**Reception and guide robot with touchscreen**

**Who needs it and why**
- Hotels, clinics and offices whose front desk can't leave its post.
- The robot greets visitors, answers at its touchscreen, leads them to a stored place and returns to its dock.
- It should read as a friendly standing figure. It need not gesture or carry anything.

**Volume**
- 60 a year.

**Size and mass**
- At most 700 mm wide and 700 mm deep; 1.4 to 1.75 m tall.
- At most 45 kg, so that two people can lift it.

**Screen**
- Landscape, at least 19 inch, with the whole touch area between 0.8 and 1.35 m above the floor.
- A 30 N press on its face moves it no more than 3 mm.
- A 30 N push anywhere on the screen, from any side, must not overturn the robot.

**Driving**
- Indoors on hard floors and short carpet, with ramps up to 1:12.
- At least 0.7 m/s on the level, and able to turn on the spot.
- It finds its own way and notices people, glass and downward stairs.
- A stop control within a bystander's reach halts it within 0.4 m from full speed on a dry, level floor.

**Power**
- 24 V system; 6 hours of normal work per charge.
- Full recharge within 5 hours, unattended.
- It must fit our existing dock: two contacts, 72 mm apart, 59 mm above the floor.
- It can also be charged by cable.

**Service**
- Fuses and battery plug can be reached after undoing six screws at most.

---

**What the brief really loads**

Nothing is carried, so strength is hardly the issue. The hard cases are a tall, light figure that people push, and a ramp that lifts wheels off the floor. I plan on 38 kg, or 373 N, with the centre of mass about 0.48 m up and over the drive axle. Both positions are estimates.

A 1:12 ramp asks for 373 / 12 = 31 N, plus some 6 N of rolling drag. Braking at 1.5 m/s² asks for 38 × 1.5 = 57 N.

**Keeping the tyres down and the screen level**

Turning on the spot means two driven wheels side by side and castors around them. If all six wheels were rigid, the tyres would hang at the foot of a ramp. The castors' contacts span 377 mm, and over a 1:12 kink the gap at the drive axle reaches 203 × 174 / 377 / 12 = 7.8 mm. Springing the castors would cure that, but then screen and lidar would nod with every push. So the four castors are rigid and each drive wheel trails on its own sprung arm, with 10 mm of droop.

The spring gives about 7.5 N/mm and is squeezed 8 mm, so 60 N at 70 mm from the pivot. At the axle, 110 mm back, that is 38 N. Motor and arm add about 23 N, so each tyre bears 61 N and the castors share 373 − 122 = 251 N.

A trailing arm has a price. Forward braking lifts it, by the pivot's height over its lever: 57/110 of the braking force. At 28.5 N a wheel the tyre keeps 46 N, so the grip needed is 0.62. Dry rubber gives that; wet polished stone may not.

Upward the arm moves only 2 mm before the axle clamp meets a firm rubber stop. That is deliberate. The castors stand only 110 mm off the middle, and a side push lifts them at about 251 × 0.11 = 28 N m. The robot then leans on the near tyre, 186 mm out. The lean costs about 22 mm of that, so it holds 373 × 0.164 = 61 N m.

**Motors, and room for the battery**

The ramp needs 37 N × 0.0825 m / 2 = 1.5 N m a wheel. A gearmotor would do it, but only 65 mm lies between a tyre's inner face and the end of the 199 mm battery. I take 6.5 inch hub motors, rated 3 N m and 8 N m at peak. At 96 rpm the 165 mm tyre runs 0.83 m/s. Each turns on two 6002 bearings, for which even the robot's whole weight is a light load. A milled aluminium clamp grips the flats of the fixed axle and stands on an arm of 12 mm aluminium plate.

**A steel column inside, thin covers outside**

The figure could carry itself as a stressed shell, but every cover would then be structural and service would mean taking the robot apart. Instead a 4 mm steel chassis plate, with two 25 × 5 ribs, carries a welded column of two 30 × 30 × 2 square tubes, 100 mm apart. For 30 N on the screen, 0.976 m above the column's foot, two tubes bend 30 × 976³ / (3 × 206,000 × 58,800) = 0.8 mm. One tube would give twice that and would twist when someone presses the screen's edge. The ribs keep the plate from nodding under the foot. I expect about 1.2 mm in all.

Two 3 mm steel brackets reach from the tubes through slots in the chest to the screen's VESA 100 holes. A 4 mm aluminium bar on top carries the upper arms and a 50 mm neck tube. Head and arms are bolted, since no gesture is asked for; the hands lie on the screen's back and are screwed to its brackets.

**Covers for sixty a year**

Injection tools for shells this large make no sense at 60 sets. Printing the big covers would mean many joints to fill and sand. Vacuum-formed 3 mm ABS suits them, but it wants draft and no undercut, and that sets the splits. The base is widest 72 mm above the floor, so it is two shells, a rim that leans in upward and an apron that tucks in below, bonded and spliced inside. Legs, torso and head part into front and rear halves. Hip shells and visor come from hollow tools, because their outer faces are the glued ones.

Small, intricate pieces such as forearms, ears, neck collar, tabs and screw wells are printed in PA12. Sheet parts are laser-cut, and bent where needed.

**Seeing people, glass and stairs**

The lidar looks out through an open slot between rim and skirt, a little over half way round. Six twin sonars catch glass, and a microwave sensor behind the hip cover notices people out to 5 m. Two range finders behind the screen look down, 28° off the vertical, and meet the floor about 480 mm before the front castors. Four drop sensors guard the corners and the tail. The rear pair lies 97 mm beyond the rear castors' contacts, so reversing is held to 0.2 m/s.

**Power and cables**

Screen, computer and lidar take 24 + 10 + 2.5 W; with driving, sensors and lights I allow 48 W. A 24 V, 15 Ah pack holds 360 Wh. It lies low before the column. Charging at 4 A goes through two brass contacts in the tail, or a socket beside the main switch.

Motor and battery leads stay down at the base. One tube's loom carries supplies and the stop circuit, the other signals. Both pass the waist plate in bushings, and the head's leads go on up the neck tube. The motor lead dips with its arm, so the chassis is notched beneath it.

The stop button sits on the back, 1.0 m up. It makes the driver brake under control before the relays drop, because a plain power cut would lose that braking.

**Building it and opening it**

The base is built and test-driven bare. Rim, then skirt, are lowered over the column. Waist cover, shoulders, chest and legs follow, then screen with forearms, upper arms, back, and the head last. Four seam screws free the legs, and a hand then reaches the fuses and the battery's plug through the open band.

**Check against the brief**

- Size: met, 600 × 558 × 1,580 mm.
- Mass: met by estimate as drawn, 38 of 45 kg; the wider base, the brakes, any ballast and any larger pack must share the 7 kg left.
- Screen: met, 21.5 inch; the touch area runs from about 925 to 1,190 mm.
- Yield at 30 N: about 1.2 mm of the 3 mm allowed expected at the panel's middle; its upper corners give more and are to be tested.
- Overturning at 30 N: on the level only 3 N m to spare forward, so the centre of mass is to be measured and the push tested; missed on a 1:12 ramp. At the screen's top edge the push makes 36 N m. With the castors swung to their worst, it stays level to 251 × 0.157 = 39 N m forward and 251 × 0.174 = 44 N m backward. Sideways it tilts nearly 3° on to the rubber stop but doesn't fall. On the ramp the slope takes 373 × 0.48 / 12 = 15 N m. That leaves 24 N m forward when it faces down and 29 N m backward when it faces up, both less than 36, so there it may fall.
- Speed and turning: met, 0.83 m/s; it turns about the drive axle.
- Ramp: 1.5 N m needed, 3 N m rated; met on torque; grip, and rolling on short carpet, to be tested.
- Stopping: 0.83² / (2 × 1.5) = 0.23 m, about 0.27 m with reaction; to be tested. The button is within reach, 1.0 m up and about 0.14 m in from the tail's edge.
- Finding its way: sensors fitted; guiding, docking, people, glass and stairs to be tested.
- Running time: not shown. A new pack gives 360 / 48 = 7.5 h, but at 80% of its capacity 6.0 h leaves nothing over, and the 48 W is assumed. The draw has to be measured, and the pack enlarged if it falls short.
- Recharge: not shown. With screen and lights off, computer and lidar still take 0.5 A: 15 / 3.5 = 4.3 h, about 4.6 h with the taper at the end. Whether the dock gives 4 A, or the higher current that a larger pack would need, is to be asked of the buyer.
- Dock and cable: met, contacts 72 mm apart at 59 mm, and a socket.
- Service: met, four screws.

The weak spots come from my own choices, and stay open. A sideways shove of about 50 N at the shoulder still topples the robot, because nothing meets the floor further out than the tyres. The base must grow to the 700 mm allowed, which puts tyres and castors 50 mm further out: 373 × 0.214 = 80 N m, or about 65 N. For the ramp the front castors must also stand further forward and the rear ones further back, within the 700 mm of depth allowed, with the drop sensors moved out ahead of them and more droop for the tyres, which would otherwise hang at the ramp's foot. Whether it needs ballast too has to be worked out and tested. At a ramp's crest or on a high sill the 2 mm of upward travel runs out, and it rocks on to one pair of castors. Castors further apart make that worse, so the upward travel has to be worked out anew with them. Downhill the slope uses up much of the tyres' grip: braking with the full 3 N m, or 36 N a wheel, would ask for 36 / 42 = 0.86. So, though none of it is set up yet, ramps must be marked in its map, and down them the controller must hold it to 0.3 m/s and set the driver to brake at 0.5 m/s². That takes 31 + 19 = 50 N, or 25 N a wheel, at a grip of 25 / 48 = 0.52, and stops it in 0.3² / (2 × 0.5) = 0.09 m plus reaction. Braking tests must confirm that speed or lower it. There is no holding brake: without power the motors' phases are shorted, which slows a roll but doesn't stop it, so the robot must be parked on the level. Each hub motor needs a spring-applied brake that holds 31 × 0.0825 / 2 = 1.3 N m without power, which takes room and current.

**Easily toppled, and loose on a slope**

The model that follows still has the 600 mm base, front and rear castors too close together for the ramp, and no such brakes. The robot can't be released until all three are put right and the downhill speed has passed its braking tests.

design.py (build123d, millimetres) builds the pieces and their assembly, and ends with product, the parts list, where each made piece names the folder of its shop programs. Its other words: bodies: what moves as one, the first standing still; joins: how the copies of a body hold; joints: a tree, each at 0 in the pose drawn; holds_by: the pair that keeps a setting, or hand, or load; flexible: thin and springy; stops: copies that meet at the end of a range; rolls: how it runs on the floor; springs: their two ends; cables: drawn only; order: each copy with the way it comes from, and how far; show: about six seconds of the product at work; along: threaded on before the wire is fixed; in_place: wound, tied or threaded where it sits; yearly: how many are made in a year; spec: the ratings, loads, sizes and flows of such a product; drives: what moves each axis. Part 1 of 4:

FILE: design.py
"""Reception and guide robot with a chest touchscreen: two hub motors, four castors, a steel column and a fixed figure of shells."""
import functools
import math

from build123d import *


def grid(dx, dy, x=0, y=0):
    """Four points, dx and dy apart."""
    return [(x + i * dx / 2, y + k * dy / 2) for i in (1, -1) for k in (1, -1)]


WALL = 3
BOND = 0.2                      # glue line between curved shells
SAWN = 0.08                     # a sawn edge stands this far short of its seam
SEAM = 0.8                      # gap between covers that are fixed apart from each other
DRAFT = 4
PAST = 7                        # a half shell's form runs this far past its parting
AROUND = 36                     # points round a section

# ---- Base: a rounded triangle, wide at the front
BASE_CORNERS = [(0, -293, 800), (378, -238, 148), (0, 500, 190)]      # x, y, radius
BASE_HALF, BASE_FRONT, BASE_BACK = 300, -284.5, 273
RIM_Z, RIM_TOP, RIM_ROUND = 72, 84, 7                                  # rim and apron are two bonded shells
APRON_Z, APRON_TUCK = 43, 14
SPLICE_Z, SPLICE_TOP, SPLICE_T, SPLICE_WEB, SPLICE_GAP = 54, 77, 2, 3, 1      # laps their seam inside, and stands this gap off the chassis
SPLICE_ARCS, SIDE_SPLICE_L = (20, 104, 90), 220                        # degrees of the front, a corner and the tail; all stop short of the seam grooves
HUMP_INSET, HUMP_FRONT, HUMP_TOP, HUMP_CORNER, HUMP_ROUND, HUMP_ROOT = 12, -150, 117, 25, 7, 2      # closes the lidar slot behind
WINDOW_W, WINDOW_FRONT, WINDOW_BACK, WINDOW_ROUND, WINDOW_CORNER = 180, -270, -156, 45, 8
FLOOR_T, FLOOR_INSET, REBATE_W, REBATE_H = 6, 10.5, 6.5, 3            # the skirt is bedded in glue in a rebate round its floor
SKIRT_Z, SKIRT_TOP = HUMP_TOP + FLOOR_T - REBATE_H, 432
OPENING = [(214.5, -132, 15), (214.5, 49.5, 15), (146, 49.5, 8), (146, 130, 8), (70, 171, 8), (70, 218, 8)]      # right half: x, y, radius
SKIRT_SCREWS = [(side * x, y) for x, y in ((240, -118), (168, 78), (84, 212)) for side in (1, -1)]
# height, half width, front, back, share of the base's outline (the rest is an ellipse)
SKIRT_ROWS = [(100, 293, -278, 266, 1), (SKIRT_Z, 289, -273.5, 262, 1), (160, 276, -251, 247, 0.97), (200, 247, -218, 220, 0.86), (240, 207, -185, 188, 0.66),
              (290, 162, -151, 157, 0.36), (345, 135, -126, 135, 0.12), (400, 123, -114, 124, 0.02), (450, 117, -108, 118, 0)]
POD_SEAM = [(166, -270), (286, -36)]                                   # the ends of a corner pod's seam, in plan
TAIL_SEAM = [(140, 206), (-140, 206)]
SEAM_R, SEAM_DEPTH = 11, 1.3

# ---- Legs, hips and torso: height, half width, depth from the parting, fullness (2 is an ellipse)
LEG_Y, BAND_H = 5, 13
LEG_Z, HIP_Z, HIP_TOP = SKIRT_TOP + BAND_H, 665, 850
LEG_ROWS = [(420, 119, 114, 2), (470, 118, 113, 2), (520, 117, 112, 2), (590, 124, 116, 2), (670, 144, 127, 2), (745, 157, 135, 2), (795, 155, 131, 2), (830, 145, 121, 2), (875, 122, 100, 2)]
V_APEX, V_SLOPE, V_ROUND = 655, 41, 80                                 # the legs' upper edge
WAIST_T, WAIST_GAP = 6, 1.5                                            # the gap takes up the heights of the shells under it
TAB_HEIGHTS, TAB_L, TAB_H, TAB_T, TAB_SCREW_Y, TAB_SINK = (515, 745), 52, 30, 11, 13, 6.8      # the legs' rear half is screwed to the front one
SPIGOT_X, SPIGOT_R, SPIGOT_W = 127, 94, 116                            # centres the hips under the waist cover
TORSO_Z, TORSO_TOP, TORSO_HALF = HIP_TOP + WAIST_T, 1298, 143
# height, half width, depth of the chest, depth of the back, fullness
TORSO_ROWS = [(830, 125, 96, 104, 2.1), (900, 116, 92, 95, 2.3), (980, 118, 100, 90, 2.4), (1060, 130, 112, 90, 2.5), (1140, 150, 119, 94, 2.5), (1200, 160, 113, 95, 2.5),
              (1245, 158, 95, 88, 2.5), (1272, 143, 75, 76, 2.4), (1287, 105, 62, 63, 2.2), (1295, 68, 55, 55, 2), (1316, 44, 42, 42, 2)]
# y, z, radius in the chest and the back: routed, so that the sawn shoulder has no feather edge under the arm
ARMHOLES = [[(10, 1272, 0), (-42, 1261, 35), (-70, 1181, 80), (-31, 1129, 35), (10, 1114, 0)], [(10, 1271, 0), (-43, 1262, 35), (-52, 1185, 80), (-27, 1129, 35), (10, 1113, 0)]]
NECKLINE = [(0, 1217), (18, 1220), (36, 1228), (54, 1238), (72, 1250), (88, 1261), (102, 1271), (114, 1279)]      # a soft crease, in x and z
NECKLINE_R, NECKLINE_DEPTH = 26, 2.5
LAP_W, LAP_L, LAP_T, TORSO_LAP_Z = 24, 120, 2.5, 1000                  # tabs that keep the seams of torso and head flush
MIC_Z, MIC_PITCH, MIC_HOLE = 1255, 34, 7

# ---- Arms
ARM_Y, ARM_X, ELBOW_Z, ARM_WALL, ELBOW_R = -3, 177, 982, 2.5, 33
ARM_FACE = TORSO_HALF + SEAM
# height, inner x, outer x, half depth
ARM_ROWS = [(982, 144, 210, 33), (1040, 141, 214, 39), (1100, 128, 217, 46), (1160, 104, 220, 56), (1205, 90, 218, 62), (1238, 90, 204, 59), (1259, 88, 179, 50), (1272, 86, 142, 36), (1278, 90, 112, 14)]
# point in the crook (y, z), point on the outside (y, z), half width, step toward the middle
FOREARM_ROWS = ((-33, 982, 33, 982, 33, 0), (-33, 964, 34, 945, 33, 0), (-35, 952, 30, 900, 33, 0), (-40, 945, 4, 866, 33, 1), (-48, 943, -40, 868, 33, 4), (-66, 951, -88, 893, 31, 10),
                (-110, 982, -138, 934, 28, 19), (-160, 1022, -184, 978, 25, 29), (-205, 1056, -225, 1018, 23, 37))
HAND_X, HAND_V, HAND_L, HAND_W, HAND_T = 132, 143, 112, 84, 9       # the hand lies flat on the screen's back

# ---- Screen: 21.5 inch touch computer; u across, v up its face from the lower edge, w out of the face
SCREEN_W, SCREEN_H, SCREEN_T, SCREEN_Y, SCREEN_Z, SCREEN_LEAN = 525, 335, 30, -249, 880, 11.5
PANEL_W, PANEL_H, PANEL_V = 478, 269, 180
GLASS_INSET, SCREEN_LENS_V, SCREEN_BUTTON, SCREEN_BUTTON_D = 3, SCREEN_H - 7, (222, 27), 8
SCREEN = Location((0, SCREEN_Y, SCREEN_Z), (90 - SCREEN_LEAN, 0, 0))

# ---- Neck and head
NECK_R, NECK_BLOCK, NECK_SEAM = 49, 60, 1.6
HEAD_Y, HEAD_Z, HEAD_A, HEAD_R, CHIN = -8, 1454, 130, 122, -114       # an ellipsoid about x; CHIN and what follows are from its centre
VISOR_A, VISOR_B, VISOR_END, VISOR_Z, VISOR_T = 105, 70, 52, -22, 2
VISOR_TOP, VISOR_BACK, VISOR_SHORT = 53, -52, 1                       # its edges behind the face, and short of the ear pads
EYE_X, EYE_Z, EYE_D, PUPIL_D = 41, -25, 42, 19
CAMERA_Z, CAMERA_BEZEL = 61, 22
EAR_CUT, EAR_CUT_TILT = 109.5, 11                                      # the flat that the ear's pad sits on
EAR_X, EAR_Z, EAR_TILT, EAR_SWEEP = 114, 23, 7, 45
RING_D, RING_T, EAR_WALL = 142, 10, 2.5
EAR_FOOT_D, EAR_FOOT_BORE, EAR_FOOT_T = 137, 120, 1.6                  # ends the ear's slanting wall square on the ring
EAR_TIP_ROWS = 3                                                       # sections at its tip that stay solid
# leading point (along, out), trailing point (along, out), half width
EAR_ROWS = ((-68, 0, 68, 0, 68, 0), (-42, 13, 77, 3, 63, 0), (0, 32, 88, 8, 53, 0), (42, 50, 100, 14, 42, 0), (80, 65, 113, 23, 31, 0), (100, 68, 121, 33, 24, 0), (111, 65, 123, 41, 16, 0), (118, 59, 122, 51, 5, 0))
HEAD = Location((0, HEAD_Y, HEAD_Z))
EAR_SEAT = Location((EAR_X, 0, EAR_Z)) * Rot(0, 90 - EAR_TILT, 0)  # z points out of the head, -x up
CUT_SEAT = Rot(0, 90 - EAR_CUT_TILT, 0) * Pos(0, 0, EAR_CUT)
SIDES = [Location(), Rot(0, 0, 180)]
LOW, HIGH = (Align.CENTER, Align.CENTER, Align.MIN), (Align.CENTER, Align.CENTER, Align.MAX)
FLIP = Rot(180, 0, 0)
CLEAR = {3: 3.4, 4: 4.5, 5: 5.5, 6: 6.6, 8: 9}                         # clearance holes
PILOT = 2.3                                                            # for 2.9 tapping screws in nylon
INSERT_HOLE, STANDOFF_HOLE, CLINCH_HOLE = {3: 4, 4: 5, 5: 6}, 4.2, 8.7  # for heat-set inserts and press-in fasteners
INSERT_SINK = 0.3                                                      # under a curved face
RIVET_HOLE, RIVET_HEAD = {4: 6, 6: 9}, {4: 1, 6: 1.5}                  # rivet nuts: their hole, and how far the head stands off the sheet
GROMMET_HOLE, WASHER_T = 20, 0.8

# ---- Chassis and running gear
PLATE_Z, PLATE_T, PLATE_INSET = 70, 4, 13                              # rim and apron pass over the plate
PLATE_TOP = PLATE_Z + PLATE_T
RIB_X, RIB_T, RIB_H, RIB_FROM, RIB_TO = 36, 5, 25, -240, 205           # under the plate, from the front castors past the column to the rear ones
WHEEL_X, WHEEL_Y, WHEEL_R, WHEEL_W, WHEEL_GAP = 186, -40, 82.5, 42, 4
AXLE_D, AXLE_FLATS, AXLE_BORE, AXLE_IN = 15, 12, 8, 59
CASTOR_X, CASTOR_ROWS = 110, (-220, 157)
CASTOR_AT = [(side * CASTOR_X, y) for y in CASTOR_ROWS for side in (1, -1)]
PIVOT_Y, PIVOT_Z, SPRING_ARM = -150, 57, 70                            # the last along y from the pivot
LEVER = WHEEL_Y - PIVOT_Y
ARM_T, ARM_SPAN, ARM_NOSE, ARM_WEB, ARM_PLAY = 12, 85, 12, 56, 0.2     # thickness; width at the pivot, and its edge before it; length of the web; end play
ARM_STOCK = 0.5                                                        # milled off both ends of the pivot, so that the screws' shoulders and the bushes seat square
DROOP, BUMP = -5.2, 1.8                                                # the arm drops to the guide's head, and rises until it has pressed the rubber stop in by 1.5
ARM_SLOT = (59, 140)                                                   # in the chassis, along y from the pivot
LEAD_NOTCH, LEAD_BEND = 102, 28                                        # the motor's lead dips with its axle into a notch: where it starts along y, and its depth from the axle's end
CLAMP_X, CLAMP_L, CLAMP_W, CLAMP_R, CLAMP_GAP, CAP_H, SLOT_W = 143, 30, 44, 3, 1, 24, 15.2
ARM_TOP = PIVOT_Z + ARM_T / 2
BLOCK_H, SLOT_H = WHEEL_R - CLAMP_GAP / 2 - ARM_TOP, (AXLE_FLATS - CLAMP_GAP) / 2
CLAMP_HOLES = grid(16, 28)
PIVOT_W, PIVOT_L, PIVOT_H, PIVOT_SHOULDER = 20, 40, 25, 25             # a block at each end of the arm, and the shoulder screw that turns in its bush
PIVOT_BOLTS, PIVOT_THREAD, PIVOT_DRILL = [(0, 12), (0, -12)], 15, 19
SPRING_D, SPRING_WIRE, SPRING_COILS, SPRING_FREE = 16, 2.2, 12, 69     # 7.5 N/mm, 60 N as fitted
SEAT_SPACER, SEAT_W, SEAT_T, GUIDE_HOLE, KEY_HOLE, BUFFER_D, BUFFER_H, BUFFER_M = 50, 30, 4, 6.2, 12, 20, 15, 6
SEAT_Z = PLATE_TOP + SEAT_SPACER
SPRING_L = SEAT_Z - ARM_TOP
PIVOTS = [Pos(side * CLAMP_X, PIVOT_Y) for side in (1, -1)]
GUARD_Y, GUARD_Z, GUARD_R, GUARD_ROUND, GUARD_T, GUARD_PITCH, GUARD_LUG = -41, 90, 90, 12, 1.6, 196, 4      # its inside clears the tyre over the whole travel
GUARD_W = WHEEL_W + 2 * WHEEL_GAP
GUARD_SCREWS = grid(2 * WHEEL_X, GUARD_PITCH, 0, GUARD_Y)
BATTERY_L, BATTERY_W, BATTERY_H, BATTERY_Y = 199, 126, 78, -56
FOAM_T, FOAM_FIT, PAD_W, END_PAD_L = 5, 3.5, 30, 70                    # foam as cut, and the gap that squeezes it by 30%
TRAY_T, TRAY_H, TONGUE, STRAP_LIP, POST_THREAD = 1.5, 30, 8, 6, 14
POST_X, POST_H = BATTERY_L / 2 + FOAM_FIT + 4, BATTERY_H + 2 * FOAM_FIT
TRAY_TOP = PLATE_TOP + TRAY_T
POSTS = [(POST_X, BATTERY_Y), (-POST_X, BATTERY_Y)]
DECK_POST, DECK_T, DECK_L, DECK_W, DECK_Y, DECK_PITCH = 50, 2, 304, 138, -46, 108
DECK_Z = SEAT_Z + SEAT_T + DECK_POST
DECK_POSTS, EARTH_AT = grid(2 * CLAMP_X, DECK_PITCH, 0, DECK_Y), (-135, 36)      # the coat is masked round the earth screw
LIDAR_Y, LIDAR_D, LIDAR_H = -198, 76, 41
LIDAR_SCREWS = grid(40, 40, 0, LIDAR_Y)
DROPS = [(side * x, y) for x, y in ((172, -236), (68, 231)) for side in (1, -1)]      # at the front corners for turns, and 97 before the rear castors when it backs
DROP_PITCH, DROP_GROMMETS = 26, [(172, -208), (-172, -208)]
DOCK_Z, DOCK_W, DOCK_FROM, DOCK_TO, CONTACT_X, CONTACT_D, CONTACT_L = 59, 96, 234, 254, 36, 18, 14
DOCK_SCREWS, DOCK_SINK, CONTACT_SINK, SLEEVE_D = [(22, 244), (-22, 244)], 6, 9, 8
DUCT_Y, DUCT_D, DUCT_BORE, DUCT_TOP = 227, 15, 10, 100                 # takes the tail's leads through the chassis
BEACONS, BEACON_D, BEACON_L, BEACON_HOLE, CONTACT_HOLE = (-12, 0, 12), 8, 25, 9, 20

# ---- Column, shoulder bar and screen brackets
TUBE, TUBE_WALL, TUBE_X, TUBE_Y = 30, 2, 50, 45
FOOT_L, FOOT_W, FOOT_T = 210, 64, 6
FOOT_BOLTS = grid(176, 40, 0, TUBE_Y)
BAR_T, BAR_TOP, BAR_W, BAR_DROP = 4, 1248, 60, 80
HEAD_PLATE_L, HEAD_PLATE_W = 140, 40
TUBE_Z, TUBE_TOP = PLATE_TOP + FOOT_T, BAR_TOP - BAR_T - FOOT_T
BAR_SCREWS = [(x, TUBE_Y) for x in (TUBE_X, 18, -18, -TUBE_X)]
WAIST_D, WAIST_PLATE_T = 200, 4
LOOM_D, LOOM_TIES, POST_LOOM_D, POST_TIE_Z = 10, (380, 580, 780, 940), 5, 155
LOOM_GROMMETS = [(TUBE_X, 12), (-TUBE_X, 12)]
WAIST_SCREWS, SPEAKER_FEET = [(87, 15), (-87, 15)], [(68, -56), (-68, -56)]
ARM_SCREWS = [(15, 1224), (-15, 1224), (0, 1184)]                      # y from the arm's axis, z
VESA, VESA_V, BRACKET_T, BRACKET_H, BRACKET_Z = 100, 165, 3, 80, 1035  # VESA 100 on the screen's back
BRACKET_X = TUBE_X + TUBE / 2 + RIVET_HEAD[6] + BRACKET_T
BRACKET_BOLTS = (BRACKET_Z + 28, BRACKET_Z - 28)
BRACKETS = [SCREEN * Plane((-side * BRACKET_X, VESA_V, -SCREEN_T - 2 * BRACKET_T), x_dir=(0, side, 0), z_dir=(side, 0, 0)).location for side in (1, -1)]
HAND_SCREWS, FINGER_L, FINGER_DEPTH = [(HAND_V + 11, 15), (HAND_V - 11, 15)], 14, 22      # through a bracket into the fingertips: v, and depth behind the screen
# A range finder on each bracket looks down behind the screen, at the floor 480 before the front castors
RANGER_Y, RANGER_Z, RANGER_AIM, RANGER_SIZE, RANGER_HOLES = -140, 1012, 28, (11, 31, 20), [(12.7, 7), (-12.7, 7)]
RANGERS = [Pos(side * (BRACKET_X - BRACKET_T - RANGER_SIZE[0] / 2), RANGER_Y, RANGER_Z) * Rot(-RANGER_AIM, 0, 0) for side in (1, -1)]
CHEST_SLOT, CHEST_HOLE = (7, BRACKET_H + 10), 30
WELL_D, WELL_HOLE, WELL_FLOOR, WELL_BORE, WELL_FLANGE = 14, 14.5, 4, 8.5, 32
BACK_WELLS = [(side * TUBE_X, z) for z in (882, 1224) for side in (1, -1)]
NECK_D, NECK_BORE, NECK_TOP, NECK_THREAD, NECK_DRILL = 50, 34, 1424, 12, 15
NECK_SCREWS = [(21 * math.cos(k * math.pi / 2 + math.pi / 4), 21 * math.sin(k * math.pi / 2 + math.pi / 4)) for k in range(4)]
COLLAR_Z, COLLAR_TOP = TORSO_TOP + SEAM, HEAD_Z + CHIN - SEAM
COLLAR_SCREW_Z = (COLLAR_Z + COLLAR_TOP) / 2

# ---- Electrics
BOARD_T, STANDOFF_L = 1.6, 10
BRAKE_BOARD_SIZE, BRAKE_BOARD = (66, 56), Pos(0, 118, PLATE_Z + STANDOFF_L)      # under the motor driver
BRAKE_BOARD_HOLES, BRAKE_PLUGS = grid(56, 46), {"supply": (0, 21), "right": (14, -20), "left": (-14, -20)}
BASE_BOARD_SIZE, BASE_BOARD = (156, 126), Pos(-55, DECK_Y, DECK_Z + STANDOFF_L)
BASE_BOARD_HOLES, POLE_PITCH = [*grid(146, 116), (-6, 27)], 5
BASE_PLUGS = {"battery": (-60, 53), "switch": (-40, 38), "drive": (46, 53), "brake": (20, 39), "stop": (60, 53), "screen": (25, 26), "computer": (39, 26),
              "lights": (69, 18), "can": (68, 7), "serial": (69, -4), "socket": (-70, 37), "dock": (-70, 22), "thermistor": (-71, 8), "beacons": (26, -57), "person": (70, -14),
              **{f"sonar {k + 1}": (-57 + 13.5 * k, -57) for k in range(6)},
              **{f"drop {k + 1}": place for k, place in enumerate([(53, -57), (41, -57), *((70, -47 + 8 * i) for i in range(4))])}}
COMPUTER_SIZE, COMPUTER_AT = (96, 96, 36), (80, -48)
COMPUTER_SCREWS = grid(60, 108, *COMPUTER_AT)
COMPUTER_PORTS = {"supply": (-48, 28, 24, 180), "serial": (-48, -14, 24, 180), "lidar": (0, -48, 22, -90), "network": (0, 48, 22, 90)}      # x, y, z and the way it faces
DRIVER_PORTS, SOCKET_STAND = {"supply": (12, -63, 14, -90), "can": (30, -63, 14, -90), "right": (30, 63, 14, 90), "left": (-30, 63, 14, 90)}, 5
DRIVER_SIZE, DRIVER_Z = (100, 150, 31), 265
DRIVER_SCREWS = grid(88, 138, 0, DRIVER_Z)
PERSON_Y, PERSON_PITCH, PERSON_EAR = -72, 44, 2.5                      # looks out through the hips
PERSON_SCREWS = [(side * PERSON_PITCH / 2, PERSON_Y) for side in (1, -1)]
SONAR_PITCH, SONAR_HOLE, SONAR_FACE, SONAR_L = 22, 18, 25, 16
SONAR_LOW, SONAR_HIGH, SONAR_CORNER = 152, 505, (232, -168, 169)
PANEL_HOLE, SOCKET_CUT, TAIL_X, TAIL_Z, STOP_Z = 22.3, 16.2, 48, 172, 1000
SPEAKER_X, SPEAKER_Z, BAFFLE_Y, GRILLE_HOLE, BAFFLE_FOOT = 29, 902, -72, 3, 8
GRILLE = [(side * SPEAKER_X + 8 * (i + k / 2), SPEAKER_Z + 8 * k * math.sqrt(3) / 2) for side in (1, -1) for k in range(-2, 3) for i in range(-2, 3) if abs(i + k) <= 2]
MICS = [(k - 1.5) * MIC_PITCH for k in range(4)]
MIC_BOARD_SIZE, MIC_DEPTH, MIC_PLUG = (126, 22), 13, (0, 0)
MIC_SCREWS, MIC_LUGS = [(MIC_PITCH, 0), (-MIC_PITCH, 0)], [(80, -24), (-80, -24)]

# ---- Inside the head, from its centre
FRAME_T, FRAME_Z, FRAME_FRONT, FRAME_BACK, PAD_DEPTH = 3, NECK_TOP - HEAD_Z, -62, 90, 14
HEAD_WELLS, EYE_GROMMET_Y = [(22, -4), (-22, -4)], -41
FACE_X, FACE_Y, FACE_HEIGHTS, FACE_LAND = 82, 8, (38, 62), 7           # the face is screwed from behind to two posts of the frame, by a lug on each ear pad
EAR_SCREWS = [(34, 0), (0, 34), (-34, 0), (0, -34)]
RING_BORE, EAR_BOARD_D, EAR_HOLE, EAR_PLUG, EAR_SINK = 122, 114, 14, (14, 14), 3
EYE_BOARD_SIZE, EYE_BOARD_Y, EYE_SPACER, MASK_Y, MASK_T, LENS_T = (140, 68), -67, 5, -84, 2, 3
EYE_BOARD_Z = EYE_Z + 5
EYE_SCREWS = [(63, 6), (0, -6), (-63, 6)]
EYE_PLUGS = {"supply": (0, -28), "left ear": (-12, -19), "right ear": (12, -19)}      # on the board
EYE_BORE, PUPIL_SHIFT = 28, (-2, 3)                                    # the ring's bore lies round the pupil, so the ring is widest below
LENS_SINK, LENS_PLAY, LENS_LEDGE = 1, 0.2, 0.8                         # the lenses' seats in the mask
CHAMBER_WALL, CHAMBER_GAP, CHAMBER_FIN = 1.6, 2.5, 3                   # the light chambers end this far off the board, over the lamps
EYE_LAMPS = [((EYE_D + EYE_BORE) / 4 * math.cos(k * math.pi / 4), (EYE_D + EYE_BORE) / 4 * math.sin(k * math.pi / 4)) for k in range(8)]
LENS_D, LENS_Y, BEZEL_Y = 15, -100, -90
CAMERA_SCREWS = [(12, CAMERA_Z + 12), (-12, CAMERA_Z - 12)]
EYE_BOARD = HEAD * Plane((0, EYE_BOARD_Y, EYE_BOARD_Z), x_dir=(1, 0, 0), z_dir=(0, -1, 0)).location
EARS = [HEAD * side * EAR_SEAT for side in SIDES]
FACING, BACKING = Rot(90, 0, 0), Rot(-90, 0, 0)                        # z toward the viewer, z away

# ---- Swivel castor, top plate 60 x 60, 50 mm wheel
CASTOR_D = 50  # wheel diameter
CASTOR_W = 20  # tread width
CASTOR_H = 70  # total height, floor to plate top
CASTOR_PL = 60  # plate length
CASTOR_PW = 60  # plate width
CASTOR_PT = 2  # plate thickness
CASTOR_HX = 48  # bolt holes apart, along the plate's length
CASTOR_HY = 48  # bolt holes apart, along its width
CASTOR_HOLE = 6.2  # bolt hole
CASTOR_OFF = 23  # axle behind the swivel axis
CASTOR_HUB = 25  # hub length, between the fork's legs
CASTOR_AXLE = 6  # axle bolt
CASTOR_T = 2  # fork sheet thickness
CASTOR_RACE = 40  # diameter of the swivel bearing
CASTOR_RH = 8  # height of the swivel bearing

# ---- Shoulder screw ISO 7379
GUIDE_D = 8  # shoulder diameter, h8
GUIDE_L = 80  # shoulder length, +0.25 / 0
GUIDE_M = 6  # thread, major diameter
GUIDE_PITCH = 1  # thread pitch
GUIDE_B = 11  # thread length below the shoulder, neck included
GUIDE_NECK = 4.58  # neck diameter between thread and shoulder
GUIDE_NECKW = 2.6  # neck length, without thread
GUIDE_RELIEF = 2  # grinding relief under the head, where the shoulder doesn't guide
GUIDE_HEAD = 13  # head diameter
GUIDE_K = 5.5  # head height
GUIDE_HEX = 4  # hexagon socket, across flats
GUIDE_SOCKET = 3.3  # socket depth

# ---- Flanged composite bush
BUSH_BORE = 8  # shaft diameter
BUSH_OD = 10  # housing bore
BUSH_L = 9.5  # length in all, flange included
BUSH_FLANGE = 15  # flange diameter
BUSH_WALL = 1.0  # wall and flange thickness
BUSH_CH = 0.6  # length of the 20 degree lead-in outside

# ---- Emergency stop button, 22 mm
STOP_D = 22  # threaded body in the hole
STOP_COLLAR = 29.5  # collar diameter
STOP_COLLAR_H = 11  # collar height
STOP_HEAD = 40  # mushroom head diameter
STOP_HEAD_H = 19  # head height
STOP_RISE = 39  # head's top above the panel, without a key
STOP_TRAVEL = 5  # travel to the latch
STOP_KEY_D = 0  # lock barrel in the head, 0 for twist release
STOP_PANEL = 2  # panel thickness that it is drawn for
STOP_MAX_PANEL = 5  # thickest panel
STOP_NUT = 29  # fixing ring diameter
STOP_NUT_H = 6  # fixing ring height
STOP_DEEP = 47  # depth behind the panel's front, without solder tabs
STOP_BLOCK_W = 10  # width of one contact block
STOP_BLOCK_L = 38  # length of the contact blocks
STOP_BLOCKS = 2  # contact blocks side by side
STOP_SCREW = 5.5  # head of a terminal screw, turned from behind (0: solder tabs)
STOP_TERM_W = 0  # solder tab's width (0: screw terminals)
STOP_TERM_T = 0  # solder tab's thickness
STOP_TERM_L = 0  # solder tab's length

# ---- GX16 charge socket
SOCKET_RING = 3  # pins on the circle
SOCKET_MID = 0  # pins in the middle, 0 or 1
SOCKET_PC = 7.6  # pins' circle
SOCKET_PIND = 2  # pin diameter
SOCKET_THREAD = 16  # thread, pitch 1 mm
SOCKET_FRONT = 11.5  # from the panel's back to the front end
SOCKET_FLANGE = 19  # flange diameter
SOCKET_FT = 2.5  # flange thickness
SOCKET_REAR = 16  # diameter behind the flange
SOCKET_BACK = 7.5  # from the panel's back to the insert's end
SOCKET_CUP = 4.5  # length of the solder cups
SOCKET_L = 23.5  # length overall
SOCKET_INSIDE = 13.2  # bore for the plug
SOCKET_NUT = 18  # nut across flats
SOCKET_NUTT = 2  # nut thickness

# ---- Loudspeaker
SPEAKER_W = 52  # frame's width, both ways
SPEAKER_DEEP = 32  # depth behind the flange
SPEAKER_CUT = 48  # cut-out
SPEAKER_PITCH = 42  # between the screw holes, both ways
SPEAKER_HOLE = 3.4  # screw hole
SPEAKER_TRAY = 18  # basket depth
SPEAKER_MAG = 40  # magnet diameter
SPEAKER_MAG_T = 8  # magnet thickness
SPEAKER_MAG_ID = 20  # magnet's hole
SPEAKER_PLATE = 3  # thickness of each steel plate at the magnet

# ---- Crimp ring terminal
LUG_HOLE = 4.3  # hole in the ring
LUG_B = 8  # ring's outer diameter
LUG_T = 0.75  # ring thickness
LUG_F = 7  # from the stud's axis to the sleeve
LUG_H = 10  # sleeve length
LUG_BARREL = 3.3  # barrel's outer diameter; its bore is BARREL - 2 T
LUG_BARRELL = 4.8  # barrel length
LUG_SLEEVE = 4.3  # sleeve diameter before crimping


# ======== Lofts and outlines

def eased(rows, count):
    """Rows at even steps, on curves that pass through the given ones and never overshoot them."""
    steps = [math.hypot(b[0] - a[0], max(abs(v - u) for u, v in zip(a[1:4], b[1:4]))) for a, b in zip(rows, rows[1:])]
    rates = [[(v - u) / h for u, v in zip(a, b)] for a, b, h in zip(rows, rows[1:], steps)]
    slopes = [rates[0], *([2 * p * q / (p + q) if p * q > 0 else 0 for p, q in zip(a, b)] for a, b in zip(rates, rates[1:])), rates[-1]]
    out = []
    for i in range(count):
        s, k = i * sum(steps) / (count - 1), 0
        while k < len(steps) - 1 and s > steps[k]:
            s, k = s - steps[k], k + 1
        t, h = s / steps[k], steps[k]
        out.append([(1 + 2 * t) * (1 - t) ** 2 * a + t * (1 - t) ** 2 * h * p + t * t * (3 - 2 * t) * b + t * t * (t - 1) * h * q
                    for a, b, p, q in zip(rows[k], rows[k + 1], slopes[k], slopes[k + 1])])
    return out


def lofted(rows, inset=0, closed=True):
    """A solid through rows of points that run anticlockwise and rise, its skin moved in by inset. Open rows are closed by a line."""
    wires, last, count = [], len(rows) - 1, len(rows[0])
    for i, row in enumerate(rows):
        points = []
        for k, p in enumerate(row):
            along = row[(k + 1) % count] - row[k - 1] if closed else row[min(k + 1, count - 1)] - row[max(k - 1, 0)]
            out = along.cross(rows[min(i + 1, last)][k] - rows[max(i - 1, 0)][k]).normalized()
            if i in (0, last):      # the ends stay flat
                out = Vector(out.X, out.Y) / max(out.X ** 2 + out.Y ** 2, 0.4)
            q = p - out * inset
            points.append(q if closed or 0 < k < count - 1 else Vector(q.X, p.Y, q.Z))
        curve = Edge.make_spline(points, periodic=closed, parameters=list(range(count + closed)))
        wires.append(Wire([curve] if closed else [curve, Edge.make_line(points[-1], points[0])]))
    return Solid.make_loft(wires)


def half_section(z, half, depth, full):
    """Half a rounded section toward -y, leaning in from the parting by the draft."""
    over, points = math.asin(PAST / depth), []
    for k in range(AROUND // 2 + 1):
        turn = -over + (math.pi + 2 * over) * k / (AROUND // 2)
        s, c = math.sin(turn), math.cos(turn)
        r = (abs(s) ** full + abs(c) ** full) ** (-1 / full)
        y = -depth * r * s if 0 < k < AROUND // 2 else PAST
        points.append(Vector(-r * c * (half + y * math.tan(math.radians(DRAFT)) * min(1 + y / depth, 1) ** 2), y, z))
    return points


@functools.cache
def fanned(rows, wall=0, short=1):
    """A solid through ellipses, each spanning two points of the YZ plane; with wall, the room inside it, which ends so many sections short of the tip."""
    wires, rows = [], eased(rows, 32)[:-short if wall else None]
    for i, (ay, az, by, bz, half, x) in enumerate(rows):
        before, after = rows[max(i - 1, 0)], rows[min(i + 1, len(rows) - 1)]
        a, b = Vector(-x, ay, az), Vector(-x, by, bz)
        span = (b - a).normalized()
        lean = [max(abs(span.cross(Vector(0, after[k] - before[k], after[k + 1] - before[k + 1]).normalized()).X), 0.4) for k in (0, 2)]
        a, b = a + span * wall / lean[0], b - span * wall / lean[1]
        plane = Plane((a + b) / 2, x_dir=span, z_dir=span.cross(Vector(1, 0, 0)))
        long, wide = (b - a).length / 2, half - wall
        at = lambda k: plane.from_local_coords((long * math.cos(k * math.pi / 6), wide * math.sin(k * math.pi / 6)))
        way = lambda k: (at(k + 3) - plane.origin) * (math.pi / 6)
        wires.append(Wire([Edge.make_spline([at(k + i) for i in range(4)], [way(k), way(k + 3)], parameters=[0, 1, 2, 3], scale=False) for k in (0, 3, 6, 9)]))
    return Solid.make_loft(wires)


def rounded(corners):
    """A face through corners (x, y, radius), with real arcs."""
    edges, ends = [], []
    for i, (x, y, radius) in enumerate(corners):
        p = Vector(x, y)
        a, b = ((Vector(*corners[k % len(corners)][:2]) - p).normalized() for k in (i - 1, i + 1))
        half = math.radians(a.get_angle(b)) / 2
        run = radius / math.tan(half)
        ends.append((p + a * run, p + b * run))
        if radius:
            edges.append(Edge.make_three_point_arc(p + a * run, p + (a + b).normalized() * radius * (1 / math.sin(half) - 1), p + b * run))
    edges += [Edge.make_line(a[1], b[0]) for a, b in zip(ends, ends[1:] + ends[:1]) if (a[1] - b[0]).length > 1e-6]
    face = Face(Wire(edges))
    return face if face.normal_at().Z > 0 else -face


def both_sides(right):
    """The corners of a whole outline from those of its right half."""
    return [*right, *((-c[0], *c[1:]) for c in right[::-1] if c[0])]


def slab(z0, z1, half=500):
    return Solid.make_box(2 * half, 1000, z1 - z0, Plane((-half, -500, z0)))


def front_of(z0, z1, half=500):
    """All that lies before the parting of a half shell, within its sawn edges."""
    return Solid.make_box(2 * half, 500 - SAWN, z1 - z0 - 2 * SAWN, Plane((-half, -500, z0 + SAWN)))


@functools.cache
def base_outline(inset=0):
    face = rounded(both_sides(BASE_CORNERS))
    return Face(face.outer_wire().offset_2d(-inset)) if inset else face


def base_edges():
    """Of the base's outline: the front arc, the right corner's arc, the tail's arc and the right side."""
    arcs = base_outline().edges().filter_by(GeomType.CIRCLE)
    return arcs.sort_by(Axis.Y)[0], arcs.sort_by(Axis.X)[-1], arcs.sort_by(Axis.Y)[-1], base_outline().edges().filter_by(GeomType.LINE).sort_by(Axis.X)[-1]


def opening_outline():
    return rounded(both_sides(OPENING))


def window_outline():
    return rounded(both_sides([(WINDOW_W / 2, WINDOW_FRONT, WINDOW_ROUND), (WINDOW_W / 2, WINDOW_BACK, WINDOW_CORNER)]))


def v_outline():
    """What is trimmed off the top of a leg shell, in x and z."""
    return rounded(both_sides([(0, V_APEX, V_ROUND), (200, V_APEX + 200 * math.tan(math.radians(V_SLOPE)), 0), (200, HIP_TOP + 50, 0)]))


def on_skin(body, start, way):
    """Where a line from start leaves the body: z is the skin's normal, x lies level."""
    point, normal = max(body.find_intersection_points(Axis(start, way)), key=lambda hit: hit[0].dot(Vector(way)))
    normal = normal if normal.dot(Vector(way)) > 0 else -normal
    return Plane(point, x_dir=Vector(0, 0, 1).cross(normal), z_dir=normal).location


def heights(body, place, radius):
    """How far the skin stands out along a place's z, round a circle: a flange or nut seats on the highest or lowest."""
    plane = Plane(place)
    starts = [plane.from_local_coords((radius * math.cos(k * math.tau / 12), radius * math.sin(k * math.tau / 12))) for k in range(12)]
    return [plane.to_local_coords(on_skin(body, start, plane.z_dir).position).Z for start in starts]


def seams():
    return [[Vector(x * side, y) for x, y in ends] for ends, side in ((POD_SEAM, 1), (POD_SEAM, -1), (TAIL_SEAM, 1))]


def flange_seat(t, angle=90):
    """The outer face of a flange whose bend, of radius t, starts at y = 0."""
    return Pos(0, 0, 2 * t) * Rot(angle, 0, 0) * Pos(0, 0, -2 * t)


def flange(place, outline, angle, t):
    """A bend and its leg. The outline stands on the bend's end, at y = 0."""
    root = outline.edges().sort_by(Axis.Y)[0]
    section = Plane.XZ * Pos(root.center().X, t / 2) * Face.make_rect(root.length, t)
    bend = Solid.revolve(section, angle, Axis((0, 0, 2 * t), (1, 0, 0)))
    return place * bend.fuse(flange_seat(t, angle) * Solid.extrude(outline, (0, 0, t)))


@functools.cache
def skirt_body(inset=0):
    """Its foot has the outline of the floor that it is bonded on."""
    edge = base_outline(FLOOR_INSET).outer_wire()
    fine = [edge @ (k / 720) for k in range(720)]
    fine = fine if (fine[1] - fine[0]).cross(fine[0]).Z < 0 else fine[::-1]
    tail = max(range(720), key=lambda k: fine[k].Y)
    rows = []
    for z, half, front, back, share in eased(SKIRT_ROWS, 16):
        row = []
        for k in range(AROUND):
            p, turn = fine[(tail + k * 720 // AROUND) % 720], k * math.tau / AROUND
            u = -math.sin(turn) * (1 - share) + p.X / (BASE_HALF - FLOOR_INSET) * share
            v = math.cos(turn) * (1 - share) + (2 * p.Y - BASE_FRONT - BASE_BACK) / (BASE_BACK - BASE_FRONT - 2 * FLOOR_INSET) * share
            row.append(Vector(u * half, (front + back) / 2 + v * (back - front) / 2, z))
        rows.append(row)
    return lofted(rows, inset)


def rail(spots, lifts):
    """The planes of a round that is pressed into the skin along spots; lifts: how far its centre stands off each."""
    centres = [spot.offset(lift).origin for spot, lift in zip(spots, lifts)]
    path = Edge.make_spline(centres)
    return [Plane(centre, x_dir=path.tangent_at(centre).cross(spot.z_dir), z_dir=path.tangent_at(centre)) for centre, spot in zip(centres, spots)]


def pressed(body, planes, r):
    section = Wire([Edge.make_three_point_arc((-0.8 * r, 0.6 * r), (0, r), (0.8 * r, 0.6 * r)), *Wire.make_polygon([(0.8 * r, 0.6 * r), (0, 0), (-0.8 * r, 0.6 * r)], close=False).edges()])
    return body.cut(Solid.make_loft([plane * section for plane in planes]))


@functools.cache
def seam_rails():
    rails = []
    for a, b in seams():
        fan = [(b - a).normalized() * math.cos(k * math.pi / 24) * 1.4 + Vector(0, 0, math.sin(k * math.pi / 24)) for k in range(25)]
        rails.append(rail([Plane(on_skin(skirt_body(), (a + b) / 2 + Vector(0, 0, SKIRT_Z - 18), way)) for way in fan], [SEAM_R - SEAM_DEPTH] * len(fan)))
    return rails


@functools.cache
def skirt_form(inset=0, foot=SKIRT_Z + SAWN, top=SKIRT_TOP - SAWN):
    """The skirt's solid with its seam grooves: outside at inset 0, the forming tool at WALL."""
    body = skirt_body(inset) & slab(foot, top)
    for planes in seam_rails():
        body = pressed(body, planes, SEAM_R + inset)
    return body


@functools.cache
def rim_body(inset=0):
    foot, lean = RIM_Z - PAST, math.tan(math.radians(DRAFT))
    with BuildSketch(Plane.XY.offset(RIM_TOP - 2 * WALL)) as plan:
        add(base_outline(HUMP_INSET + inset))
        split(bisect_by=Plane.XZ.offset(-HUMP_FRONT - inset), keep=Keep.BOTTOM)
        fillet(plan.vertices().group_by(Axis.Y)[0], HUMP_CORNER - inset)
    with BuildPart() as rim:
        extrude(Pos(0, 0, foot) * base_outline(inset - PAST * lean), RIM_TOP - inset - foot, (0, 0, 1), taper=DRAFT)
        fillet(rim.edges().group_by(Axis.Z)[-1], RIM_ROUND - inset)
        extrude(plan.sketch, HUMP_TOP - inset - RIM_TOP + 2 * WALL, (0, 0, 1), taper=DRAFT)
        fillet(rim.faces().filter_by(Plane.XY).sort_by(Axis.Z)[1].inner_wires()[0].edges(), HUMP_ROOT + inset)
        fillet(rim.edges().group_by(Axis.Z)[-1], HUMP_ROUND - inset)
    return rim.part


@functools.cache
def rim_form(inset=0):
    """The base rim's solid: outside at inset 0, the forming tool at WALL."""
    return with_seams(rim_body, inset, RIM_Z)


@functools.cache
def apron_body(inset=0):
    tuck = math.radians(APRON_TUCK)
    top = Pos(0, 0, RIM_Z + PAST) * base_outline(inset / math.cos(tuck) - PAST * math.tan(tuck))
    return extrude(top, RIM_Z - APRON_Z + 5 * PAST, (0, 0, -1), taper=APRON_TUCK, mode=Mode.PRIVATE).solid()


@functools.cache
def apron_form(inset=0):
    return with_seams(apron_body, inset, RIM_Z)


def with_seams(body, inset, z):
    """Runs the skirt's seams on down a wall of the base."""
    places = [on_skin(body(), (a + b) / 2 + Vector(0, 0, z), way) for a, b in seams() for way in (a - b, b - a)]
    return body(inset).cut(*(place * Solid.make_cylinder(SEAM_R + inset, 110, Plane((0, -80, SEAM_R - SEAM_DEPTH), z_dir=(0, 1, 0))) for place in places))


@functools.cache
def leg_body(inset=0):
    return lofted([half_section(*row) for row in eased(LEG_ROWS, 18)], inset, closed=False)


@functools.cache
def torso_body(back, inset=0):
    return lofted([half_section(z, half, depths[back], full) for z, half, *depths, full in eased(TORSO_ROWS, 34)], inset, closed=False)


@functools.cache
def chest_form(inset=0):
    """The torso's front with its neckline, which fades out on the shoulders."""
    points = both_sides(NECKLINE[::-1])
    spots = [Plane(on_skin(torso_body(0), (x, 0, z), (0, -1, 0))) for x, z in points]
    lifts = [NECKLINE_R - NECKLINE_DEPTH * min(k / 3 - 0.25, (len(points) - 1 - k) / 3 - 0.25, 1) for k in range(len(points))]
    return pressed(torso_body(0, inset), rail(spots, lifts), NECKLINE_R + inset)


@functools.cache
def head_body(inset=0):
    with BuildPart() as head:
        with BuildSketch():
            Ellipse(HEAD_A - inset, HEAD_R - inset)
            split(bisect_by=Plane.XZ, keep=Keep.BOTTOM)
        revolve(axis=Axis.X)
    return head.part


@functools.cache
def arm_body(inset=0):
    rows = [[Vector((inner + outer) / 2 + (outer - inner) / 2 * math.cos(k * math.tau / 16), depth * math.sin(k * math.tau / 16), z) for k in range(16)]
            for z, inner, outer, depth in eased(ARM_ROWS, 24)]
    return lofted(rows, inset)


def oval(a, b, small):
    """An oval of four arcs with half axes a and b, and the radius small at its ends."""
    large = ((a - small) ** 2 + b ** 2 - small ** 2) / (2 * (b - small))
    way = Vector(a - small, large - b).normalized()
    x, y = a - small + small * way.X, small * way.Y
    arcs = [((x, -y), (a, 0), (x, y)), ((x, y), (0, b), (-x, y)), ((-x, y), (-a, 0), (-x, -y)), ((-x, -y), (0, -b), (x, -y))]
    return Face(Wire([Edge.make_three_point_arc(*arc) for arc in arcs]))


def visor_outline(lap=0):
    """In x and z."""
    return Pos(0, VISOR_Z) * oval(VISOR_A + lap, VISOR_B + lap, VISOR_END + lap)


# ======== Places on the skin

@functools.cache
def skirt_sonars():
    x, y, z = SONAR_CORNER
    lines = [((0, 0, SONAR_LOW), (0, -1, 0)), ((x / 2, y / 2, z), (x, y, 0)), ((-x / 2, y / 2, z), (-x, y, 0)), ((0, 0, SONAR_LOW), (0, 1, 0))]
    return [on_skin(skirt_body(), *line) * Pos(0, 0, BOND) for line in lines]


@functools.cache
def leg_sonar():
    return on_skin(leg_body(), (0, 0, SONAR_HIGH), (0, -1, 0)) * Pos(0, 0, BOND)


@functools.cache
def tab_seats(inset=0):
    """The seam screws' level places on a leg shell, inset under its skin: both sides of the lower, then of the upper tabs."""
    spots = [Plane(on_skin(leg_body(), (0, -TAB_SCREW_Y, z), (side, 0, 0))) for z in TAB_HEIGHTS for side in (1, -1)]
    return [Plane(spot.origin, x_dir=(0, 0, 1), z_dir=(spot.z_dir.X, spot.z_dir.Y, 0)).offset(-inset).location for spot in spots]


@functools.cache
def panel_seats(name):
    """For a part in a curved panel: its place on the skin, and the heights at which its outer and inner flange bear."""
    bodies = (torso_body(1), torso_body(1, WALL)) if name == "stop" else (skirt_body(), skirt_body(WALL))
    start, way = {"stop": ((0, 0, STOP_Z), (0, -1, 0)), "switch": ((-TAIL_X, 0, TAIL_Z), (0, 1, 0)), "socket": ((TAIL_X, 0, TAIL_Z), (0, 1, 0))}[name]
    hole, outer, inner = {"stop": (PANEL_HOLE, STOP_COLLAR, STOP_NUT), "switch": (PANEL_HOLE, 25, 28), "socket": (SOCKET_CUT, SOCKET_NUT, SOCKET_FLANGE)}[name]
    place = on_skin(bodies[0], start, way)
    return place, max(heights(bodies[0], place, hole / 2) + heights(bodies[0], place, outer / 2)), min(heights(bodies[1], place, inner / 2))


@functools.cache
def mic_seat():
    """The microphone board's front face."""
    return on_skin(torso_body(0), (0, 0, MIC_Z), (0, -1, 0)) * Pos(0, 0, -MIC_DEPTH - FOAM_FIT)


# ======== Formed shells

def make_base_rim():
    with BuildPart() as rim:
        add(rim_form() & slab(RIM_Z + SAWN, SKIRT_Z))
        add(rim_form(WALL), mode=Mode.SUBTRACT)
        extrude(window_outline(), RIM_TOP + 1, mode=Mode.SUBTRACT)
        extrude(Pos(0, 0, HUMP_TOP + 1) * opening_outline(), -2 * HUMP_ROUND, mode=Mode.SUBTRACT)
        with Locations(*[(x, y, HUMP_TOP) for x, y in SKIRT_SCREWS]):
            Cylinder(CLEAR[5] / 2, 3 * WALL, mode=Mode.SUBTRACT)
    return rim.part


def make_apron():
    """The rim's lower part, which tucks in."""
    with BuildPart() as apron:
        add(apron_form() & slab(APRON_Z, RIM_Z - SAWN))
        add(apron_form(WALL), mode=Mode.SUBTRACT)
        with BuildSketch(Plane.XZ.offset(-DOCK_TO + 2)):      # charging contacts and docking receivers
            with Locations((CONTACT_X, DOCK_Z), (-CONTACT_X, DOCK_Z)):
                Circle(CONTACT_HOLE / 2)
            with Locations(*[(x, DOCK_Z) for x in BEACONS]):
                Circle(BEACON_HOLE / 2)
        extrude(amount=-30, mode=Mode.SUBTRACT)
    return apron.part


def make_skirt():
    sonars, switch, socket = skirt_sonars(), panel_seats("switch")[0], panel_seats("socket")[0]
    with BuildPart() as skirt:
        add(skirt_form())
        add(skirt_form(WALL, SKIRT_Z - PAST, SKIRT_TOP + PAST), mode=Mode.SUBTRACT)
        with Locations(*sonars), GridLocations(SONAR_PITCH, 0, 2, 1):
            Cylinder(SONAR_HOLE / 2, SONAR_L, mode=Mode.SUBTRACT)
        for place, d in ((switch, PANEL_HOLE), (socket, SOCKET_CUT)):
            with Locations(place):
                Cylinder(d / 2, SONAR_L, mode=Mode.SUBTRACT)
    return skirt.part


@functools.cache
def make_leg_front():
    sonar = leg_sonar()
    with BuildPart() as shell:
        add(leg_body() & front_of(LEG_Z, HIP_TOP))
        add(leg_body(WALL), mode=Mode.SUBTRACT)
        extrude(Plane.XZ * v_outline(), 200, both=True, mode=Mode.SUBTRACT)
        with Locations(sonar), GridLocations(SONAR_PITCH, 0, 2, 1):
            Cylinder(SONAR_HOLE / 2, SONAR_L, mode=Mode.SUBTRACT)
    return shell.part


def make_leg_back():
    """The same shell with four countersunk holes."""
    seats, sink = tab_seats(), (TAB_SINK - CLEAR[3]) / 2
    with BuildPart() as shell:
        add(make_leg_front())
        with Locations(*seats):
            Cylinder(CLEAR[3] / 2, 4 * WALL, mode=Mode.SUBTRACT)
            with Locations((0, 0, -sink)):
                Cone(CLEAR[3] / 2, TAB_SINK / 2 + 1, sink + 1, align=LOW, mode=Mode.SUBTRACT)
    return shell.part


def make_hip_shell():
    """Laps inside a leg shell and stands a wall's thickness back from its edge."""
    seats = tab_seats(WALL)[2:]
    with BuildPart() as shell:
        add(leg_body(WALL + BOND) & front_of(HIP_Z, HIP_TOP - WAIST_GAP))
        add(leg_body(2 * WALL + BOND), mode=Mode.SUBTRACT)
        with Locations(*seats):      # the leg shell hides them
            Cylinder(CLEAR[3] / 2, 4 * WALL, mode=Mode.SUBTRACT)
    return shell.part


def make_torso_front():
    mics, outer, inner = mic_seat(), chest_form(), chest_form(WALL)
    with BuildPart() as shell:
        add(outer & front_of(TORSO_Z, TORSO_TOP, TORSO_HALF))
        add(inner, mode=Mode.SUBTRACT)
        extrude(Plane.YZ * rounded(ARMHOLES[0]), 200, both=True, mode=Mode.SUBTRACT)
        with BuildSketch(Plane.XZ):      # behind the screen: bracket slots, cable hole and speaker grilles
            with Locations((0, BRACKET_Z)):
                Circle(CHEST_HOLE / 2)
                with GridLocations(2 * BRACKET_X - BRACKET_T, 0, 2, 1):
                    SlotOverall(CHEST_SLOT[1] + CHEST_SLOT[0], CHEST_SLOT[0], rotation=90)
            with Locations(*GRILLE):
                Circle(GRILLE_HOLE / 2)
        extrude(amount=200, mode=Mode.SUBTRACT)
        with Locations(*[mics * Pos(x, 0) for x in MICS]):
            Cylinder(MIC_HOLE / 2, 2 * MIC_DEPTH, align=LOW, mode=Mode.SUBTRACT)
    return shell.part

def make_torso_back():
    stop = panel_seats("stop")[0]
    with BuildPart() as shell:
        add(torso_body(1) & front_of(TORSO_Z, TORSO_TOP, TORSO_HALF))
        add(torso_body(1, WALL), mode=Mode.SUBTRACT)
        extrude(Plane.YZ * rounded(ARMHOLES[1]), 200, both=True, mode=Mode.SUBTRACT)
        with BuildSketch(Plane.XZ):
            with Locations(*BACK_WELLS):
                Circle(WELL_HOLE / 2)
        extrude(amount=200, mode=Mode.SUBTRACT)
        with Locations(stop):
            Cylinder(PANEL_HOLE / 2, 5 * WALL, mode=Mode.SUBTRACT)
    return shell.part


@functools.cache
def head_half():
    with BuildPart() as shell:
        add(front_of(CHIN, 2 * HEAD_R, HEAD_A - 2))
        with Locations(*[side * CUT_SEAT for side in SIDES]):
            Box(3 * HEAD_R, 3 * HEAD_R, HEAD_R, align=LOW, mode=Mode.SUBTRACT)
        add(head_body(), mode=Mode.INTERSECT)
        add(head_body(WALL), mode=Mode.SUBTRACT)
    return shell.part


def bezel_outline(play=0):
    return rounded([(x, z, 3.5 + play) for x, z in [grid(CAMERA_BEZEL + 2 * play, CAMERA_BEZEL + 2 * play, 0, CAMERA_Z)[k] for k in (0, 1, 3, 2)]])


def make_head_front():
    with BuildPart() as shell:
        add(head_half())
        for outline in (visor_outline(), bezel_outline(BOND)):
            extrude(Plane.XZ * outline, 200, both=True, mode=Mode.SUBTRACT)
    return shell.part


def make_head_back():
    with BuildPart() as shell:
        add(head_half())
        with BuildSketch(Plane.XZ):
            with Locations(*HEAD_WELLS):
                Circle(WELL_HOLE / 2)
        extrude(amount=200, mode=Mode.SUBTRACT)
    return shell.part


def make_visor():
    """Bonded behind the edge of the face's opening."""
    with BuildPart() as visor:
        add(head_body(WALL + BOND) & Pos(0, VISOR_BACK) * front_of(CHIN, VISOR_TOP))
        add(head_body(WALL + BOND + VISOR_T), mode=Mode.SUBTRACT)
        with Locations(*[side * CUT_SEAT * Pos(0, 0, -VISOR_SHORT) for side in SIDES]):
            Box(2 * HEAD_R, 2 * HEAD_R, HEAD_R, align=LOW, mode=Mode.SUBTRACT)
    return visor.part


# ======== Printed pieces

def splice_section():
    """A tee, x out from the base's outline: its flange is bonded across the seam of rim and apron, and its web hands a knock on to the chassis."""
    tuck, lean, inner = math.radians(APRON_TUCK), math.radians(DRAFT), SPLICE_GAP - PLATE_INSET
    seam = -(WALL + BOND / 2) / math.cos(tuck)
    low, high = seam - (RIM_Z - SPLICE_Z) * math.tan(tuck), seam - (SPLICE_TOP - RIM_Z) * math.tan(lean)
    under, over = RIM_Z - SPLICE_WEB / 2, RIM_Z + SPLICE_WEB / 2
    with BuildSketch(Plane.XZ) as tee:
        Polygon((low, SPLICE_Z), (seam, RIM_Z), (high, SPLICE_TOP), (high - SPLICE_T, SPLICE_TOP + SPLICE_T), (seam - SPLICE_T, over), (inner, over), (inner, under),
                (seam - 1.5 * SPLICE_T, under), (low - SPLICE_T, SPLICE_Z), align=None)
    return tee.sketch


def curved_splice(k):
    """About the centre of an arc of the base, its middle on +x.."""
    tee = Rot(0, 0, -SPLICE_ARCS[k] / 2) * Pos(BASE_CORNERS[k][2], 0) * splice_section()
    with BuildPart() as splice:
        revolve(tee, Axis.Z, SPLICE_ARCS[k])
    return splice.part


def make_front_splice():
    return curved_splice(0)


def make_corner_splice():
    return curved_splice(1)


def make_tail_splice():
    with BuildPart() as splice:
        add(curved_splice(2))
        with Locations((BASE_CORNERS[2][2], 0, RIM_Z - SPLICE_WEB / 2)):      # clears the contacts and receivers
            Box(DOCK_W, DOCK_W, RIM_Z, align=HIGH, mode=Mode.SUBTRACT)
    return splice.part


def make_side_splice():
    tee = splice_section()
    with BuildPart() as splice:
        extrude(tee, SIDE_SPLICE_L / 2, both=True)
    return splice.part


def make_wheel_guard():
    """Keeps water, grit and leads apart from the tyre. It stands on the chassis, at z = 0.."""
    hub = Plane.YZ * Pos(0, GUARD_Z - PLATE_TOP)
    with BuildPart() as guard:
        with BuildSketch():
            SlotCenterToCenter(GUARD_PITCH, 14, rotation=90)
            with GridLocations(0, GUARD_PITCH, 1, 2):
                Circle(CLEAR[4] / 2, mode=Mode.SUBTRACT)
        extrude(amount=GUARD_LUG)
        for wall, mode in ((GUARD_T, Mode.ADD), (0, Mode.SUBTRACT)):
            with BuildPart(mode=mode) as drum:
                with Locations(hub):
                    Cylinder(GUARD_R + wall, GUARD_W + 2 * wall)
                fillet(drum.edges().filter_by(GeomType.CIRCLE), GUARD_ROUND + wall)
        split(bisect_by=Plane.XY, keep=Keep.TOP)
        with BuildSketch(Plane.YZ):      # the axle rises in this notch
            SlotOverall(64, AXLE_D + 11, rotation=90)
        extrude(amount=-GUARD_W, mode=Mode.SUBTRACT)
    return guard.part


def make_band():
    """Its lower spigot is bonded in the skirt; the legs close round the upper one."""
    half, depth = LEG_ROWS[0][1:3]
    with BuildPart() as band:
        with BuildSketch():
            Ellipse(half, depth)
        extrude(amount=BAND_H)
        with BuildSketch(Plane.XY.offset(-8)):
            Ellipse(half - 3.5, depth - 2.5)
        extrude(amount=8)
        with BuildSketch(Plane.XY.offset(BAND_H)):
            Ellipse(half - 5.5, depth - 4.5)
        extrude(amount=8)
        with BuildSketch():
            Ellipse(half - 8.5, depth - 8.5)
        extrude(amount=2 * BAND_H, both=True, mode=Mode.SUBTRACT)
    return band.part


def tab_inserts():
    """In the legs' frame: each is sunk a little under its tab's face, inside the rear half."""
    return [SIDES[1] * seat * Pos(0, 0, -INSERT_SINK) for seat in tab_seats(WALL)[:2] + tab_seats(2 * WALL + BOND)[2:]]


def seam_tab(k, inset):
    """Bonded inside the front half, it laps behind the rear one and holds an M3 insert. Turned over, it fits the other side.."""
    z, body = TAB_HEIGHTS[k], leg_body(inset + BOND)
    rows = [(h, [min(on_skin(body, (0, -y, z + dz), (1, 0, 0)).position.X for dz in (h, -h)) for y in (0.01, TAB_L / 4, TAB_L / 2)]) for h in (-TAB_H / 2, 0, TAB_H / 2)]
    back, insert = rows[1][1][0] - TAB_T, Pos(0, 0, -z) * tab_inserts()[2 * k + 1]
    with BuildPart() as tab:
        for h, xs in rows:
            with BuildSketch(Plane.XY.offset(h)):
                with BuildLine():
                    for side in (1, -1):
                        ThreePointArc(*[(x, side * i * TAB_L / 4) for i, x in enumerate(xs)])
                    Polyline((xs[2], TAB_L / 2), (back, TAB_L / 2), (back, -TAB_L / 2), (xs[2], -TAB_L / 2))
                make_face()
        loft()
        with Locations(insert):
            Cylinder(INSERT_HOLE[3] / 2, 3 * TAB_T, mode=Mode.SUBTRACT)
    return tab.part


def make_leg_tab():
    return seam_tab(0, WALL)


def make_hip_tab():
    return seam_tab(1, 2 * WALL + BOND)


def make_torso_tab():
    """Bonded inside the chest, it laps behind the back.."""
    room, core = torso_body(1, WALL + BOND), torso_body(1, WALL + BOND + LAP_T)
    with BuildPart() as tab:
        with Locations((0, 0, TORSO_LAP_Z)):
            Box(TORSO_HALF, LAP_W / 2, LAP_L, align=(Align.MIN, Align.MAX, Align.CENTER))
        add(room, mode=Mode.INTERSECT)
        add(core, mode=Mode.SUBTRACT)
        mirror(about=Plane.XZ)
    return tab.part


def make_crown_tab():
    """Bonded inside the face, it laps under the back of the head.."""
    with BuildPart() as tab:
        Box(LAP_L, LAP_W, HEAD_R, align=LOW)
        add(head_body(WALL + BOND), mode=Mode.INTERSECT)
        add(head_body(WALL + BOND + LAP_T), mode=Mode.SUBTRACT)
    return tab.part


def screw_wells(body, places, floor):
    """Two wells that reach from the frame through a rear shell, flush with its skin, on one flange that is bonded inside it.."""
    (x, z), skin, room, core = places[0], body(0), body(WALL + BOND), body(WALL + BOND + LAP_T)
    seat = Plane.XZ.offset(floor)
    with BuildPart() as wells:
        with BuildSketch(seat):
            with Locations((0, z)):
                SlotCenterToCenter(2 * x, WELL_FLANGE)
        extrude(amount=HEAD_R)
        add(room, mode=Mode.INTERSECT)
        add(core, mode=Mode.SUBTRACT)
        with BuildPart():
            with Locations(*[seat * Pos(*place) for place in places]):
                Cylinder(WELL_D / 2, HEAD_R, align=LOW)
            add(skin, mode=Mode.INTERSECT)
        with Locations(*[seat * Pos(*place, WELL_FLOOR) for place in places]):
            Cylinder(WELL_BORE / 2, HEAD_R, align=LOW, mode=Mode.SUBTRACT)
            Cylinder(CLEAR[4] / 2, WELL_FLOOR, align=HIGH, mode=Mode.SUBTRACT)
    return wells.part


def back_wells(places):
    return screw_wells(functools.partial(torso_body, 1), places, TUBE_Y + TUBE / 2 + RIVET_HEAD[4])


def make_waist_wells():
    return back_wells(BACK_WELLS[:2])


def make_shoulder_wells():
    return back_wells(BACK_WELLS[2:])


def make_head_wells():
    return screw_wells(head_body, HEAD_WELLS, FRAME_BACK + RIVET_HEAD[4])


def make_upper_arm():
    wall = Plane.YZ.offset(ARM_FACE)
    room = arm_body(ARM_WALL).split(wall.offset(ARM_WALL), keep=Keep.TOP)
    with BuildPart() as arm:
        add(arm_body())
        split(bisect_by=wall, keep=Keep.TOP)
        split(bisect_by=Plane.XY.offset(ELBOW_Z + SEAM), keep=Keep.TOP)
        add(room, mode=Mode.SUBTRACT)
        with Locations(*[wall.location * Pos(y, z) for y, z in ARM_SCREWS]):      # bosses for M5 inserts
            Cylinder(7, 12, align=LOW)
            Cylinder(INSERT_HOLE[5] / 2, 12, align=LOW, mode=Mode.SUBTRACT)
    return arm.part


def hand_inserts(side):
    return [SCREEN * Pos(side * BRACKET_X, v, -SCREEN_T - depth) * Rot(0, -90 * side, 0) for v, depth in HAND_SCREWS]
